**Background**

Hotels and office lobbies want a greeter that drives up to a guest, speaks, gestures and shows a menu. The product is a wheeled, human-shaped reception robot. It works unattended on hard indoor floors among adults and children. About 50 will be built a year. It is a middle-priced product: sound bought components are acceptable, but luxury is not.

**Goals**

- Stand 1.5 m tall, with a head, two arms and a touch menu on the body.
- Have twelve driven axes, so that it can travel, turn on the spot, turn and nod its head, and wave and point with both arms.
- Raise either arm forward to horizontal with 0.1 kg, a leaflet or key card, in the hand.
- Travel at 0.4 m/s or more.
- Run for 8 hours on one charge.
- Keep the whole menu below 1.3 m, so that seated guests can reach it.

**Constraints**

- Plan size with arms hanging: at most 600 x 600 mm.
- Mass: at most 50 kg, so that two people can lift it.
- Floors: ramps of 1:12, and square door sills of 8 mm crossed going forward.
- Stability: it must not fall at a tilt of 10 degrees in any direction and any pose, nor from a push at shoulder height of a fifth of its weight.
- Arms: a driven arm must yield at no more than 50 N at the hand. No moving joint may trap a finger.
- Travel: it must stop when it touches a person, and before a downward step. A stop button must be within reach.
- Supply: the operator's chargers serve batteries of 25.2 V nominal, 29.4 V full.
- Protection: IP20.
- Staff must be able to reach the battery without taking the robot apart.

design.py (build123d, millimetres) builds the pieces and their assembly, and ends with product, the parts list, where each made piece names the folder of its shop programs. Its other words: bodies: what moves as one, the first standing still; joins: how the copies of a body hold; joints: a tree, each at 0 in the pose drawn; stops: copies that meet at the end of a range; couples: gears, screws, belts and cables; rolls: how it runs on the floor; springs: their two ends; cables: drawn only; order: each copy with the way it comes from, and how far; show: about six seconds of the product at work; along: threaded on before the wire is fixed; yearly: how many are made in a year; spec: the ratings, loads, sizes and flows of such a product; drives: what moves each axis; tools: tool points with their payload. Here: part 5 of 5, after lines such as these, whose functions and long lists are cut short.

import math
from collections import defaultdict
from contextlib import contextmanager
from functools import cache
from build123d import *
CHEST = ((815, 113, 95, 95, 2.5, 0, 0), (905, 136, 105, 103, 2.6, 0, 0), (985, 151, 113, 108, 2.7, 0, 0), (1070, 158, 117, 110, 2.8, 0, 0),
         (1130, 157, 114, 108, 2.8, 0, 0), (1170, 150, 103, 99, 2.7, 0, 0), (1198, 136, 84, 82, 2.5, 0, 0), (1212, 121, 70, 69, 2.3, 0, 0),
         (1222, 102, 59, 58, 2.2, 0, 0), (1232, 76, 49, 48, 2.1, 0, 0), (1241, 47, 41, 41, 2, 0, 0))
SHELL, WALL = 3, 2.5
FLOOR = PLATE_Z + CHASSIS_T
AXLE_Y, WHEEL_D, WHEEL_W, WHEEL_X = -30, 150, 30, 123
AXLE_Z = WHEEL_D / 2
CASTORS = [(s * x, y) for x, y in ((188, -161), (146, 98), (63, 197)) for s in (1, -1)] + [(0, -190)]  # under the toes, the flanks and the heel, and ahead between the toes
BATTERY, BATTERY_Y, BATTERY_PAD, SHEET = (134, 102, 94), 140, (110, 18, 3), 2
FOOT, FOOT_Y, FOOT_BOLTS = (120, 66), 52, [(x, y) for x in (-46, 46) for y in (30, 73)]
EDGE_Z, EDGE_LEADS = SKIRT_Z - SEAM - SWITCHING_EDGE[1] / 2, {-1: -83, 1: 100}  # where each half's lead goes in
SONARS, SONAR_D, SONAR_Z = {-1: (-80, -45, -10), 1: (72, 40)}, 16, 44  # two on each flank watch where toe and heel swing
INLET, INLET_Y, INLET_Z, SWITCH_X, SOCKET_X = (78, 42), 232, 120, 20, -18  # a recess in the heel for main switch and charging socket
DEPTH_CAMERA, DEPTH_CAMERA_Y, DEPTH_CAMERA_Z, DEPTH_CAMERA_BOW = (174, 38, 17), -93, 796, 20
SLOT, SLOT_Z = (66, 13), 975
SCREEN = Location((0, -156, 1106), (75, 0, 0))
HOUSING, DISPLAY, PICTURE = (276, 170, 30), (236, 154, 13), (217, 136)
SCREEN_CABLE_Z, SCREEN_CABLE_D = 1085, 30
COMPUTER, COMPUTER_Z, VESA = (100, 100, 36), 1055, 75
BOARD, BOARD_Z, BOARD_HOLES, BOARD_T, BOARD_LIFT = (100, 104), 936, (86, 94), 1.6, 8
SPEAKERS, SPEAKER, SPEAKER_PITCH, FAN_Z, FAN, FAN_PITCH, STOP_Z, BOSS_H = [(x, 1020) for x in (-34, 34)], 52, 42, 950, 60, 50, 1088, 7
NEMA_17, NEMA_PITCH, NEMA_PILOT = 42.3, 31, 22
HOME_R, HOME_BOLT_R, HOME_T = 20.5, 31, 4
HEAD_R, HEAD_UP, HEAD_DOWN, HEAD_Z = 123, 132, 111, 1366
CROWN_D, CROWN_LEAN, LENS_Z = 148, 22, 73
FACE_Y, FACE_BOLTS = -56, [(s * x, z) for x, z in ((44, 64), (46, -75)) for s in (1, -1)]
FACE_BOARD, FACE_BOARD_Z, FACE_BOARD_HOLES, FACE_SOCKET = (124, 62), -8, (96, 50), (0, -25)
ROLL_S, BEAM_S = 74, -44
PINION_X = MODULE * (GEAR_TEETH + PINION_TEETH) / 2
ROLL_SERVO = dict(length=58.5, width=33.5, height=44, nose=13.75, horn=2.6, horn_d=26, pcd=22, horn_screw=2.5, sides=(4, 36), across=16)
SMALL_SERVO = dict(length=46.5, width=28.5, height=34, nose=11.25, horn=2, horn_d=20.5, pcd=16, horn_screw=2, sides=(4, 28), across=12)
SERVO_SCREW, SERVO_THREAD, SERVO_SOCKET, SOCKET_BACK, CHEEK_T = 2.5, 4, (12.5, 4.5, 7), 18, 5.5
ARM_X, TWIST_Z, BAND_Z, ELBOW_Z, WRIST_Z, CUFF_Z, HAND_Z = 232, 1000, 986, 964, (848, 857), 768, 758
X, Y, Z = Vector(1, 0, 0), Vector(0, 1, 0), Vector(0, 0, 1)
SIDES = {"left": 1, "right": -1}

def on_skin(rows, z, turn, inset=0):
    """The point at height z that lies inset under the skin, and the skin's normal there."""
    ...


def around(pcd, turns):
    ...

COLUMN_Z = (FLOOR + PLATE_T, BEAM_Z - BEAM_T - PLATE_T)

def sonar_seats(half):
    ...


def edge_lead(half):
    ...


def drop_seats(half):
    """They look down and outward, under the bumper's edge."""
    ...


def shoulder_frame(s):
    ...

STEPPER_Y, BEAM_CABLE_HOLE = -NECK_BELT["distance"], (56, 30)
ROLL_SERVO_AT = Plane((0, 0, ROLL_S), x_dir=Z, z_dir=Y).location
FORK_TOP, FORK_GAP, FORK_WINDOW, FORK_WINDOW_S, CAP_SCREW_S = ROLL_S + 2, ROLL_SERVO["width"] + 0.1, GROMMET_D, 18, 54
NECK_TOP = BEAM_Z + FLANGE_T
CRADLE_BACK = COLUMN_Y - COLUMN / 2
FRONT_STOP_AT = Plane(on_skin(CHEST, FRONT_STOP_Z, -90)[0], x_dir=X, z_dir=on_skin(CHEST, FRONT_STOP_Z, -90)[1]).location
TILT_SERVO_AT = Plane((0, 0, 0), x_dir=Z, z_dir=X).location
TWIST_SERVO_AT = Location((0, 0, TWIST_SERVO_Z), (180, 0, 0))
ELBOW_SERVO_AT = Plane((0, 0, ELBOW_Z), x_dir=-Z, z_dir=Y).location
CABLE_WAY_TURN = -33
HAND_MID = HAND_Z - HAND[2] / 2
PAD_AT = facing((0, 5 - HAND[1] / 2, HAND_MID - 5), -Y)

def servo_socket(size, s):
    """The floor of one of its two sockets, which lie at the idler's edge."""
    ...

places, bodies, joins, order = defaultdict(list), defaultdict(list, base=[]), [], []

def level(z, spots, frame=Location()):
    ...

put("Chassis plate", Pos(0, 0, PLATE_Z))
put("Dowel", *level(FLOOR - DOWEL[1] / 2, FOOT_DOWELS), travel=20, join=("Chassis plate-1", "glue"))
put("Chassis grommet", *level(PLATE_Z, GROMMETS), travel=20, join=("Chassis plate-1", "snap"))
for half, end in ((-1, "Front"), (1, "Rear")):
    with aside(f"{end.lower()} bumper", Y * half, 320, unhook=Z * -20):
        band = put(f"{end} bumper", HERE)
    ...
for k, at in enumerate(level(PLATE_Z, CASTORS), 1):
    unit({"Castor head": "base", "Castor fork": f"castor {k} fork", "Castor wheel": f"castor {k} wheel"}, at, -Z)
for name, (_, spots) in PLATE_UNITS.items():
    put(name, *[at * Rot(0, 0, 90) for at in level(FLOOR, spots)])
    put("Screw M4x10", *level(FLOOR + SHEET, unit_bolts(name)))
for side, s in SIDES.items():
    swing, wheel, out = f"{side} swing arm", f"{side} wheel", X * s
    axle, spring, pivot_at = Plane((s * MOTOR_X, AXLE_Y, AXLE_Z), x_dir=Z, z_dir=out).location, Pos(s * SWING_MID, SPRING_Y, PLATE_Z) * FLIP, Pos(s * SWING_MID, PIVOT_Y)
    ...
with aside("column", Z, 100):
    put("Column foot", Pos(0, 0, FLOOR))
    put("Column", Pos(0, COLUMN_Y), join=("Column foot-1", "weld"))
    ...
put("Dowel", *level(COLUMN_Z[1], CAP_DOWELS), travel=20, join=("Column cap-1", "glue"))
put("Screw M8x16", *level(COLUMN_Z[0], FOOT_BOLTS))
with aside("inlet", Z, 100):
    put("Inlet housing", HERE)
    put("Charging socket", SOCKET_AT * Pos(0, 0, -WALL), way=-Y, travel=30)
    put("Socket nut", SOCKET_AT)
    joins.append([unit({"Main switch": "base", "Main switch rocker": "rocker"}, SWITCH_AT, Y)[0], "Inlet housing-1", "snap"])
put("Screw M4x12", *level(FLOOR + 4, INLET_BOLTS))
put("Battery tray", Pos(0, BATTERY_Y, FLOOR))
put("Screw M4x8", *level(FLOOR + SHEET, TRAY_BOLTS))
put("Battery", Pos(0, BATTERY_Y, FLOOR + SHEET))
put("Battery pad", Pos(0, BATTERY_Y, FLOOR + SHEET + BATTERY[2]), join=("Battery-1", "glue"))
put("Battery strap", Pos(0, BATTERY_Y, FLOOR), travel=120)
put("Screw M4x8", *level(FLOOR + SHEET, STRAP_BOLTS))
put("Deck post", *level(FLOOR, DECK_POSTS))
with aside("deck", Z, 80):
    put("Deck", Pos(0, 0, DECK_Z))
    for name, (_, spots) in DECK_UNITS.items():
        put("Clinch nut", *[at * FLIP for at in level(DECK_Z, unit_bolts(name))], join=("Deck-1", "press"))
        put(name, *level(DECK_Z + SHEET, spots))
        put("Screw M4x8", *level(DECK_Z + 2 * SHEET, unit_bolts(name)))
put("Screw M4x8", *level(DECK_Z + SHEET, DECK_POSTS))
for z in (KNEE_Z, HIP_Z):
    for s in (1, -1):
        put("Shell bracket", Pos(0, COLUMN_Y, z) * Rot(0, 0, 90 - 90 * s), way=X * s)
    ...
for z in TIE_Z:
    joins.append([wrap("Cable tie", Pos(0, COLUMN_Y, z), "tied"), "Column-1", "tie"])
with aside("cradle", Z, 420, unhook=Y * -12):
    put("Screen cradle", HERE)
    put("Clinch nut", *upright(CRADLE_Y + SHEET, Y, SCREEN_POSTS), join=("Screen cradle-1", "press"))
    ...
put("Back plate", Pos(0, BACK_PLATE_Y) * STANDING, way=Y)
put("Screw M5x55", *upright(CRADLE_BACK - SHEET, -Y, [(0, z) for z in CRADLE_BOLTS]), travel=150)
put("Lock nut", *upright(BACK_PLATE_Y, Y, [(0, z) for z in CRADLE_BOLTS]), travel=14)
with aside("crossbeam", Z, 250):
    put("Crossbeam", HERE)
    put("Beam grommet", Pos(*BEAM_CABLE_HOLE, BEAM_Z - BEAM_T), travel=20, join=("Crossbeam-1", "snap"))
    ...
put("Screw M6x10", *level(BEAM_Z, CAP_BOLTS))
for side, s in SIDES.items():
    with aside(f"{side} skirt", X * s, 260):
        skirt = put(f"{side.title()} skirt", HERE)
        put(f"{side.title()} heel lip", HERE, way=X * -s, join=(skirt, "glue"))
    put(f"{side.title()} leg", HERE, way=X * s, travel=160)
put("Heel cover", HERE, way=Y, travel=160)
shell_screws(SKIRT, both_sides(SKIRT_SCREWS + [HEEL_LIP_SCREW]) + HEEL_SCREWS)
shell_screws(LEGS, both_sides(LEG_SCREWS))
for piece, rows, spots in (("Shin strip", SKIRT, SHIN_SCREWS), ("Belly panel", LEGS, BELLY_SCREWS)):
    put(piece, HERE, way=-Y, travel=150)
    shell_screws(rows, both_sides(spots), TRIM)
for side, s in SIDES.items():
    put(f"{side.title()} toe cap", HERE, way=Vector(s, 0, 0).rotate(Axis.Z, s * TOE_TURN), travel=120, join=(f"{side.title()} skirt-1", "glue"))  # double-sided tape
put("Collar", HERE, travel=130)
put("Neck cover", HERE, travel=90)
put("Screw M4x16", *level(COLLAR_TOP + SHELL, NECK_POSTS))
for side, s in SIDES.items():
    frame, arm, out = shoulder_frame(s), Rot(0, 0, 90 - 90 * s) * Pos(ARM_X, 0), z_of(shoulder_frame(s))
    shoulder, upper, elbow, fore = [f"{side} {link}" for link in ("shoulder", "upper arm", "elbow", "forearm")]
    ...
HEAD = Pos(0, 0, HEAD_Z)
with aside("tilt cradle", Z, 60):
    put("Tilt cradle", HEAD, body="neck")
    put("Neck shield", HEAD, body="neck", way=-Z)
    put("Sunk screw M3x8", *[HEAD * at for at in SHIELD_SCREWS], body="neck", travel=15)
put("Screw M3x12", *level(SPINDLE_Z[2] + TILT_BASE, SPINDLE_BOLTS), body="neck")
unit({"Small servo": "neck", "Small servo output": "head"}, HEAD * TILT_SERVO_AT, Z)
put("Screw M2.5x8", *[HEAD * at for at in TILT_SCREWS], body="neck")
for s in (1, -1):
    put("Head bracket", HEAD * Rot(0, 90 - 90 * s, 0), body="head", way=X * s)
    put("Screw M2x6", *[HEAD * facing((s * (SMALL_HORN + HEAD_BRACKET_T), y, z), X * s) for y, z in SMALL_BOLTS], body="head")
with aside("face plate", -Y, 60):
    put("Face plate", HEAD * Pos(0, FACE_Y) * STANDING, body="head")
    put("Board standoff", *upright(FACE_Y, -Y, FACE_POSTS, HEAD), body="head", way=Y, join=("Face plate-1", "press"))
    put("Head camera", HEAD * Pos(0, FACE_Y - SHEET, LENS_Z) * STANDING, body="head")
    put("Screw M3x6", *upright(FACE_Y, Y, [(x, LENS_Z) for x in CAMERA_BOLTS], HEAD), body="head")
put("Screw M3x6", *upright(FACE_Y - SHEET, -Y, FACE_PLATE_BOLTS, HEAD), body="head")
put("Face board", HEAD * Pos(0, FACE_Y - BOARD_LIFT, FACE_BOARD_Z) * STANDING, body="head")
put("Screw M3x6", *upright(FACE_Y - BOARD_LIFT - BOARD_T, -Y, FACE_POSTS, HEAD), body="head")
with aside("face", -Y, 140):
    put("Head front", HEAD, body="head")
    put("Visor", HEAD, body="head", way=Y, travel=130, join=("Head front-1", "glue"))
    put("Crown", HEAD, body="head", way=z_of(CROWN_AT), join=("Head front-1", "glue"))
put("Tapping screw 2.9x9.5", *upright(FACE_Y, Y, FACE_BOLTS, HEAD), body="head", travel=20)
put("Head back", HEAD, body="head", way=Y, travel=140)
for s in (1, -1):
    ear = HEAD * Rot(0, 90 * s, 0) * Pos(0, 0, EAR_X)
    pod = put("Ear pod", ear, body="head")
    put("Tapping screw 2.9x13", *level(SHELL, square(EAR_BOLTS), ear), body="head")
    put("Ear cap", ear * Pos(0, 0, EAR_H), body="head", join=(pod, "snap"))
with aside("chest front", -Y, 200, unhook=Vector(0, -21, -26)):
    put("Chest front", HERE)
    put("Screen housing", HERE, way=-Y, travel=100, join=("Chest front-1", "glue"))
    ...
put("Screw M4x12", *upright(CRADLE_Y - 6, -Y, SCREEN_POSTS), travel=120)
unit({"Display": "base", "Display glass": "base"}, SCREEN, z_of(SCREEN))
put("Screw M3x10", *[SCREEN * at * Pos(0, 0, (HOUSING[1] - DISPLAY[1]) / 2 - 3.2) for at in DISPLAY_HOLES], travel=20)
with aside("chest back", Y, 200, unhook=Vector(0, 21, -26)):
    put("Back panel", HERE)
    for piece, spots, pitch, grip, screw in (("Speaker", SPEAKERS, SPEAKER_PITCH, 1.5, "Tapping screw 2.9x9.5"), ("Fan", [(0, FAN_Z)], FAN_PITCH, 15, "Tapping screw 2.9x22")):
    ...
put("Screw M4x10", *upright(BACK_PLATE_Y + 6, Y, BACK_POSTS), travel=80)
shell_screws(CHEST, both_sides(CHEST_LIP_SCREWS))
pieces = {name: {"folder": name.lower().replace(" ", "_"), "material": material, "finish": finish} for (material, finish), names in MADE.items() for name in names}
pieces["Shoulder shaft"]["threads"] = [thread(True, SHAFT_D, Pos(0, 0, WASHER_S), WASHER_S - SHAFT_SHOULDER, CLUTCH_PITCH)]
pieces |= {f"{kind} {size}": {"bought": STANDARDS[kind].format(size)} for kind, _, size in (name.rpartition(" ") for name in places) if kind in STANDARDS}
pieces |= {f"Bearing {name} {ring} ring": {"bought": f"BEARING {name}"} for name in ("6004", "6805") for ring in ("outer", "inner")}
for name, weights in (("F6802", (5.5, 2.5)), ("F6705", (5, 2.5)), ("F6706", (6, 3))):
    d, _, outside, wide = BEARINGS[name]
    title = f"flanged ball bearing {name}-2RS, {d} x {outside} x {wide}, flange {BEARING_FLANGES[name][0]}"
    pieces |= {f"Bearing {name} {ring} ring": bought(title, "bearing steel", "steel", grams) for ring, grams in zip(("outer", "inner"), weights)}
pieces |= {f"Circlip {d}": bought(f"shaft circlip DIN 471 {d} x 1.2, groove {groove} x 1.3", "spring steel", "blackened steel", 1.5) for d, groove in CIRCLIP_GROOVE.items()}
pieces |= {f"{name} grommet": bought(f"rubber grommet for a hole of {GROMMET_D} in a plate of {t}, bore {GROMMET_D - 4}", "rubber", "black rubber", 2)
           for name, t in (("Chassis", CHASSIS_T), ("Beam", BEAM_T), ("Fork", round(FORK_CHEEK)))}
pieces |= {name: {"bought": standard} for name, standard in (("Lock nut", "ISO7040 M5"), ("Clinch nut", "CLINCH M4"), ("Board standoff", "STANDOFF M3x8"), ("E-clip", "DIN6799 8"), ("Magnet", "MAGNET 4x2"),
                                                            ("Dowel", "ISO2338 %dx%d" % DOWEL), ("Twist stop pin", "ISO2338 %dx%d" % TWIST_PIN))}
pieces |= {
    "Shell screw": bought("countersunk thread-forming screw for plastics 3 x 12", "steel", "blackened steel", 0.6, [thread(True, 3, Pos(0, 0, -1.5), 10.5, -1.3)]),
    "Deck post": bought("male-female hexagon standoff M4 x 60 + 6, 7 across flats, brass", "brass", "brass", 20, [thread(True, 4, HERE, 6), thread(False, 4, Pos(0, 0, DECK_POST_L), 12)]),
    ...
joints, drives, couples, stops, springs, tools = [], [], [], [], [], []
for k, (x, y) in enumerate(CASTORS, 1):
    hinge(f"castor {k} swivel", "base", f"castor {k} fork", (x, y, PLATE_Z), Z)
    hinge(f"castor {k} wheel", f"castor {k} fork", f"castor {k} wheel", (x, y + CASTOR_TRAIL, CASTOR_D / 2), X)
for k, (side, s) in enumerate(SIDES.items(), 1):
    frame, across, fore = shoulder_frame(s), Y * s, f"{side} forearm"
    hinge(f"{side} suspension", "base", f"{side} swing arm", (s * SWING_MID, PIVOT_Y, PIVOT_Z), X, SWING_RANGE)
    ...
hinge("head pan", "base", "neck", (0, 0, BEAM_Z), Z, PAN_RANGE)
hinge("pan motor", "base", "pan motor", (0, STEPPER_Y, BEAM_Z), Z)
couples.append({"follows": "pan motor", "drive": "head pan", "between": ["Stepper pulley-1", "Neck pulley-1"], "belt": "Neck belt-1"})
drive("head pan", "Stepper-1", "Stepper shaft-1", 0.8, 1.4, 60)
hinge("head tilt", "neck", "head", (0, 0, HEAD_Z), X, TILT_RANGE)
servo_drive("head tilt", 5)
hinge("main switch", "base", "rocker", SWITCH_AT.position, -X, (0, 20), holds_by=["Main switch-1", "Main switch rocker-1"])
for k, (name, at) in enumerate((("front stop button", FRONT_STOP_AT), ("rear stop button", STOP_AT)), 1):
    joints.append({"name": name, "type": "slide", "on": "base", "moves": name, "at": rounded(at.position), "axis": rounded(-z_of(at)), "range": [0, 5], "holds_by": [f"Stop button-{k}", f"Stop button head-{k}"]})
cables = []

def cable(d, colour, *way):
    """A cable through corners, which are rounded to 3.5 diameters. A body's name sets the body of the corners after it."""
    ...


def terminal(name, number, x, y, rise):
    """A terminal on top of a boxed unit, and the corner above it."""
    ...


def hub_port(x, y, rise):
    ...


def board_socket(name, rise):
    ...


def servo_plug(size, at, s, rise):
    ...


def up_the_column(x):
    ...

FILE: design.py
# Supply rails, and what hangs on them:
#   25.2 V (29.4 V when full), 20 Ah battery, 40 A at most. Its plus goes first to the two battery fuses beside it; the fuse block's bar takes the return.
#   Charging: the socket feeds the pack's fused charge port, whose diode keeps the pins dead. The charger's plug bridges the third pin, and while the hub reads this, the wheels stay still.
#   25.2 V, 5 A fuse, through the main switch: converter (2.4 A), sensor hub, and through both stop buttons in series the coils of the contactor and of both brake relays (0.4 A).
#   25.2 V, 40 A fuse, through the contactor to the fuse block (6 mm2; 30 A at the peak of all drives): a driver for each wheel motor (10 A fuse, 1.5 mm2; 3.8 A rated, 7.6 A at the peak;
#     phases and Hall encoder in one cable), the servo converter (15 A fuse, 2.5 mm2; 11 A at the peak) and the motion board (7.5 A fuse, 0.75 mm2; 4 A).
#   With either stop button pressed or the robot off, each brake relay drops and shorts its motor's phases through resistors.
#   Motion board: a DRV8871 for each shoulder motor (1.2 A limit; motor and encoder in one cable), a DRV8825 for the neck's stepper (1.5 A), and 5 V and inputs for the potentiometers,
#     the home switch and both touch pads.
#   12 V, 10 A from the converter: the computer, and through it display, fan, loudspeakers, face board, both cameras and the microphones. Two of its 3.3 V outputs switch eyes and mouth.
#   12 V, 25 A from the servo converter (4 mm2) to the servo board, 20.3 A if all seven stall. Its five sockets have a fuse each: each roll servo (4.4 A; 5 A fuse),
#     each twist servo with the elbow's behind it (4.6 A; 5 A fuse) and the head's (2.3 A; 3 A fuse).
#     The arm servos' current limits are set to 1.25 times their rated torque: 80 N at the upper arm cover's edge and about 40 N at the forearm's. A servo that is held back lets go.
#   RS-485: computer, motion board, servo board, servos, both wheel drivers, and the sensor hub, which feeds and reads ten sonars and five drop sensors.
#   The hub watches both switching edges. A touch or a broken lead opens its relay, which takes the enable off both wheel drivers through a pair in their bus cable, and they brake.
# Each voltage has its own family of plug: VH for 24 V, XT60 and EH for the servos' 12 V, PH for the bus, XH for the motors and the 5 V sensors.
CORES = {"red": 1.2, "black": -1.2}  # of a twin lead
PLUG_Z, TAB_Y, COMPUTER_FRONT = FLOOR + SHEET + BATTERY[2] + 4.5, INLET_Y - 25, CRADLE_BACK - SHEET - COMPUTER[2]
cable(5, "red", (-24, 172, PLUG_Z), (-80, 160, PLUG_Z), (-104, 112, 168), *terminal("Battery fuses", 1, 4, 7, 44)[::-1])
cable(5, "black", (18, BATTERY_Y + 24, PLUG_Z + 1), (32, 124, 196), (32, 10, 196), *terminal("Fuse block", 1, 12, 14, 24)[::-1])
cable(5, "red", *terminal("Battery fuses", 1, 8, -7, 104), (-70, -70, 222), *terminal("Contactor", 1, -12, 6, 30)[::-1])
cable(5, "red", *terminal("Contactor", 1, 0, 8, 20), *terminal("Fuse block", 1, 2, -18, 36)[::-1])
cable(3, "red", *terminal("Battery fuses", 1, -8, 6, 18), (-88, 170, 126), (-66, 198, 127), (0, 196, 127), (SWITCH_X, TAB_Y, INLET_Z + 3.5))
cable(3, "red", (SWITCH_X, TAB_Y, INLET_Z - 3.5), (40, 196, 116), (72, 198, 118), (88, 160, 126), (124, 60, 170), (120, -90, 196), *terminal("Converter", 1, 18, 10, 24)[::-1])
cable(3, "black", *terminal("Fuse block", 1, 18, -16, 16), *terminal("Converter", 1, -6, 14, 18)[::-1])
cable(5, "black", (SOCKET_X, INLET_Y - WALL - 7.5, INLET_Z), (SOCKET_X, 202, INLET_Z), (-12, 201, PLUG_Z), (-10, BATTERY_Y + 42, PLUG_Z))
cable(2.5, "green", *terminal("Fuse block", 1, -18, 18, 14), (-35, 24, 166), (*FOOT_BOLTS[1], 164), (FOOT_BOLTS[1][0] + 5, FOOT_BOLTS[1][1], COLUMN_Z[0] + 8))  # bonds the frame to the return
cable(7, "red", *terminal("Fuse block", 1, -14, -16, 32), *terminal("Servo converter", 1, -10, 10, 28)[::-1])
cable(5, "red", *terminal("Fuse block", 1, 2, 6, 40), *up_the_column(5), (22, -24, 816), (26, -26, 850), *board_socket("24 V", 41))
cable(5, "yellow", *terminal("Converter", 1, 0, 0, 56), *up_the_column(12), (66, 6, 820), (70, 0, 1020), (COMPUTER[0] / 2, 0, 1020))
for colour, x, up in (("red", -15, 3.6), ("black", -10.5, -3.6)):
    cable(4.2, colour, *terminal("Servo converter", 1, 16 + up, -6, 56), *up_the_column(x), (x, -20, 808), *[at + Z * up for at in board_socket("12 V", 34 - up)])
cable(3, "grey", *terminal("Converter", 1, -18, -4, 34), *terminal("Contactor", 1, 12, -6, 16)[::-1])
cable(4, "grey", *terminal("Contactor", 1, -3, -8, 44), *up_the_column(-5.5), (-72, 12, 826), (-78, 74, 1070), (-40, 88, STOP_Z - 4), (-10, 88, STOP_Z - 4))
cable(4, "grey", FRONT_STOP_AT * Pos(10, 0, -33), (84, -72, 932), (84, 62, 932), (78, 74, 1070), (40, 88, STOP_Z - 4), (10, 88, STOP_Z - 4))
cable(3, "grey", *terminal("Wheel driver", 1, 0, 10, 60), *up_the_column(-1), (12, -18, 812), *board_socket("bus", 33))
cable(3, "grey", *board_socket("servo bus", 24)[::-1], *board_socket("link", 24))
cable(3, "grey", *terminal("Wheel driver", 1, -8, -12, 56), *terminal("Wheel driver", 2, 8, -12, 56)[::-1])
cable(3, "grey", *terminal("Wheel driver", 2, 20, 10, 14), (-8, 17, 182), (-8, 17, 132), *hub_port(0, 22, 28))
cable(3, "red", *terminal("Converter", 1, 6, -14, 14), (70, -180, 184), (40, -180, 126), *hub_port(8, -22, 20))
cable(2.5, "grey", (SOCKET_X - 4, INLET_Y - WALL - 7.5, INLET_Z), (-30, 200, 116), (-74, 198, 118), (-84, 160, 134), (-84, -62, 134), *hub_port(-6, 14, 30))
cable(2.5, "grey", drop_seats(1)[2], drop_seats(1)[2] * Pos(0, 0, -14), (0, 218, 56), (0, 218, 98), (0, 199, 100), (78, 198, 104), (90, 160, 134), (90, -62, 134), *hub_port(6, 14, 30))
for colour, across in CORES.items():
    for half, way in ((-1, [(35, -189, EDGE_Z), (35, -189, 124), *hub_port(-8, -22, 20)]),
                      (1, [(-20, 240, EDGE_Z), (0, 221, 58), (0, 221, 102), (-12, 198, 100 + across), (-78, 196, 104 + across), (-81, 160, 130), (-81, -62, 134), *hub_port(0, 6, 30)])):
        cable(1.6, colour, *[Vector(at) + X * across for at in (edge_lead(half).position, *way)])

for k, (side, s) in enumerate(SIDES.items(), 1):
    frame, arm, flip = shoulder_frame(s), Rot(0, 0, 90 - 90 * s) * Pos(ARM_X, 0), lambda *points: [(s * x, y, z) for x, y, z in points]
    shoulder, upper, elbow = [f"{side} {link}" for link in ("shoulder", "upper arm", "elbow")]
    cable(6, "red", *terminal("Fuse block", 1, s * 16, 0, 24), *terminal("Wheel driver", k, -s * 4, -26, 28)[::-1])
    cable(7, "black", *terminal("Wheel driver", k, s * 4, 12, 30), *flip((46, 30, 198), (46, 32, 128)), f"{side} swing arm", (s * 46, AXLE_Y + 28, AXLE_Z + 28))
    cable(5, "black", *terminal("Wheel driver", k, s * 20, -28, 20), *terminal("Brake relay", k, -s * 2, 6, 66)[::-1])
    cable(3, "grey", *terminal("Contactor", 1, s * 8, -10, 26), (s * 100, -136, 204), *terminal("Brake relay", k, -s * 2, -6, 56)[::-1])
    (front, corner, abeam), (rear, quarter) = sonar_seats(-1)[k - 1::2], sonar_seats(1)[k - 1::2]
    toe, flank = drop_seats(-1)[k - 1], drop_seats(1)[k - 1]
    cable(2.5, "grey", front * Pos(0, 0, -12), front * Pos(0, 0, -18), *flip((39, -209, 57), (36, -184, 57), (36, -184, 120)), *hub_port(s * 2, -20, 16))
    cable(2.5, "grey", corner * Pos(0, 0, -12), *flip((214, -190, 58), (180, -191, 60), (142, -178, 58), (142, -178, 120)), *hub_port(s * 16, -12, 16))
    cable(2.5, "grey", abeam * Pos(0, 0, -12), abeam * Pos(0, 0, -26), *flip((168, -108, 58), (139, -150, 58), (139, -175, 58), (139, -175, 124)), *hub_port(s * 16, -4, 20))
    cable(2.5, "grey", quarter * Pos(0, 0, -12), *flip((104, 192, 58), (109, 114, 59), (109, 114, 127), (74, 96, 127), (74, -66, 130)), *hub_port(s * 16, 13, 26))
    cable(2.5, "grey", toe, toe * Pos(0, 0, -16), *flip((139, -181, 60), (139, -181, 116)), *hub_port(s * 16, -20, 12))
    cable(2.5, "grey", flank, flank * Pos(0, 0, -16), *flip((112, 112, 59), (112, 112, 130), (70, 96, 130), (70, -66, 130)), *hub_port(s * 16, 20, 26))
    cable(2.5, "grey", rear * Pos(0, 0, -12), *flip((32, 240, SONAR_Z), (3, 217, SONAR_Z), (3, 217, 96), (6, 202, 104), (76, 202, 108), (78, 150, 130), (78, -66, 130)), *hub_port(s * 16, 6, 26))
    cable(4, "black", frame * Pos(PINION_X + 102, 0, -64.5), frame * Pos(PINION_X + 122, 0, -64.5), *board_socket(f"{side} motor", 24))
    cable(2.5, "grey", frame * Pos(15, -s * 22.4, -80), frame * Pos(24, -s * 36, -80), (s * 72, -36, 1020), (s * 66, -20, BOARD_Z), *board_socket(f"{side} angle", 22))
    for colour, up in CORES.items():
        cable(1.6, colour, *flip((COMPUTER[0] / 2, 14, 1030 + up), (72, 14, 1030 + up), (72, 89, 1020 + up), (54, 89, 1020 + up)))

    def through_shaft(name, rise, x, u, v):
        return [*board_socket(f"{side} {name}", rise)[::-1], (s * x, -36, 1110), frame * Pos(u, v, -108), frame * Pos(u, v, -70), shoulder]

    def out_of_cap(u, v):
        return [*level(12, [(u, v)], frame), frame * Pos(28, v, 22), frame * Pos(26, v, ROLL_S - 2), frame * Pos(25, v, ROLL_S + 33), upper]

    def coil(z):
        """Down past the twist block's flat into one loose turn, which the twist winds from 26 to 21 in radius."""
        first, last, count = -20 * s, CABLE_WAY_TURN + 360 * s, 7 if s > 0 else 9
        turn = level(z, around(55, [first + (last - first) * n / count for n in range(count + 1)]), arm)
        return [turn[0] * Pos(0, 0, 36), *turn[:4], elbow, *turn[4:]]

    roll, twist = frame * ROLL_SERVO_AT, arm * TWIST_SERVO_AT
    cable(3.5, "black", *through_shaft("roll", 62, 36, -2.5, -2.5), frame * Pos(-2.5, -2.5, FORK_WINDOW_S), frame * Pos(-40, -4, FORK_WINDOW_S), *servo_plug(ROLL_SERVO, roll, -1, 28))
    cable(3.5, "black", *through_shaft("arm", 56, 30, 2.5, 2), *out_of_cap(2.5, 2), *[arm * Pos(*at) for at in ((21, 16, 1116), (23, 16, 1064), (21, -20, 1064), (12, -25, 1109))],
          *servo_plug(SMALL_SERVO, twist, 1, 18))  # slack for the roll
    cable(3.5, "black", upper, *servo_plug(SMALL_SERVO, twist, -1, 18)[::-1], arm * Pos(16, 25, 1109), arm * Pos(20, 21, 1072), *coil(TWIST_Z + 5), arm * ELBOW_SERVO_AT * servo_socket(SMALL_SERVO, -1) * Pos(SERVO_SOCKET[0] / 2, -4.5))
    cable(3, "grey", *through_shaft("pad", 36, 24, 2.5, -2.5), *out_of_cap(2.5, -2.5), arm * Pos(19, -16, 1116), arm * Pos(27, 8, 1090), arm * Pos(26, -8, 1068), *coil(TWIST_Z + 9.5), arm * Pos(21, -12, 948),
          arm * Pos(6, -11, 932), f"{side} forearm", arm * Pos(-12, 12, 918), arm * Pos(20, 6, 906), arm * Pos(0, 0, 890), arm * Pos(0, 0, HAND_MID - 5), Pos(s * ARM_X, 0) * PAD_AT)  # slack for the elbow
cable(3, "grey", *board_socket("computer", 46)[::-1], (44, -31, 1011), (44, COMPUTER_FRONT, 1011))
cable(4, "black", *board_socket("stepper", 56)[::-1], (44, -48, 1090), (46, STEPPER_Y, 1142), (NEMA_17 / 2 + 5, STEPPER_Y, 1142))
cable(2, "grey", *board_socket("home", 36)[::-1], (18, -20, 1120), (32, 14, 1152), (*BEAM_CABLE_HOLE, 1166), (*BEAM_CABLE_HOLE, 1194), (40, 47, 1194), (0, 47, NECK_TOP + 1.5), (0, HOME_BOLT_R + 4, NECK_TOP + 1.5))
cable(5, "black", (0, COMPUTER_FRONT, 1098), (0, -50, 1098), (0, -85, SCREEN_CABLE_Z), (0, -125, SCREEN_CABLE_Z), SCREEN * Pos(0, -14, -DISPLAY[2]))
cable(3, "black", (0, on_skin(CHEST, SLOT_Z, -90)[0].Y + 15, SLOT_Z), (0, -70, SLOT_Z), (-6, -48, 1011), (-6, COMPUTER_FRONT, 1011))
cable(4, "black", (0, DEPTH_CAMERA_Y + DEPTH_CAMERA[1], DEPTH_CAMERA_Z), (0, -32, DEPTH_CAMERA_Z), (-22, -52, 860), (-22, -52, 1011), (-22, COMPUTER_FRONT, 1011))
for colour, up in CORES.items():
    cable(1.6, colour, *[(x, y, z + up) for x, y, z in ((-COMPUTER[0] / 2, 14, 1014), (-64, 14, 1014), (-71, 62, 985), (-62, 92, FAN_Z + 10), (-48, 108, FAN_Z), (-FAN / 2, 108, FAN_Z))])
cable(3.5, "black", *board_socket("head", 48)[::-1], (-12, -24, 1104), (5, -12, 1122), (3, 0, 1140), (3, 0, 1160), "neck", (3, 0, 1319), (-28, 5, 1319), (-20, 38, 1317), *servo_plug(SMALL_SERVO, HEAD * TILT_SERVO_AT, -1, 28))
for y, ends in ((2.3, [(-42, -6, 1420), (0, -30, HEAD_Z + LENS_Z), (0, FACE_Y - SHEET, HEAD_Z + LENS_Z)]),
                (-2.3, [(-42, -34, 1310), (0, -40, 1310), (0, -82, 1312), (0, -86, HEAD_Z + FACE_BOARD_Z + FACE_SOCKET[1]), (0, FACE_Y - BOARD_LIFT - BOARD_T, HEAD_Z + FACE_BOARD_Z + FACE_SOCKET[1])])):
    cable(3, "grey", (-2, y, COMPUTER_Z + COMPUTER[1] / 2), (-2, y, 1160), "neck", (-2, y, 1315), (-42, 3 * y, 1322), "head", *ends)

product = {
    "name": "Reception greeter robot",
    "yearly": 50,
    "pieces": pieces,
    "bodies": dict(bodies),
    "joins": joins,
    "joints": joints,
    "stops": stops,
    "couples": couples,
    "springs": springs,
    "drives": drives,
    "tools": tools,
    "rolls": {"along": [0, -1, 0], "wheels": [[f"{side} wheel", f"Drive wheel-{k}"] for k, side in enumerate(SIDES, 1)] + [[f"castor {k} wheel", f"Castor wheel-{k}"] for k in range(1, len(CASTORS) + 1)]},
    "cables": cables,
    "order": order,
    "show": [
        {"move": {"roll": 300, "head pan": 35}, "seconds": 1.4},
        {"move": {"head pan": 0, "head tilt": 14, "right shoulder pitch": 75, "right shoulder roll": 20, "right arm twist": 90, "right elbow": 80}, "seconds": 1.7},
        {"move": {"head tilt": -6, "right arm twist": 55}, "seconds": 0.6},
        {"move": {"head tilt": 0, "right arm twist": 100}, "seconds": 0.8},
        {"move": {"head pan": 45, "right shoulder pitch": 10, "right shoulder roll": 0, "right elbow": 20,
                  "left shoulder pitch": 45, "left shoulder roll": 50, "left arm twist": 85, "left elbow": 50}, "seconds": 1.6}],
    "spec": {"grams": 45000, "volts": 25.2, "run_hours": 8, "ip": 20},
}
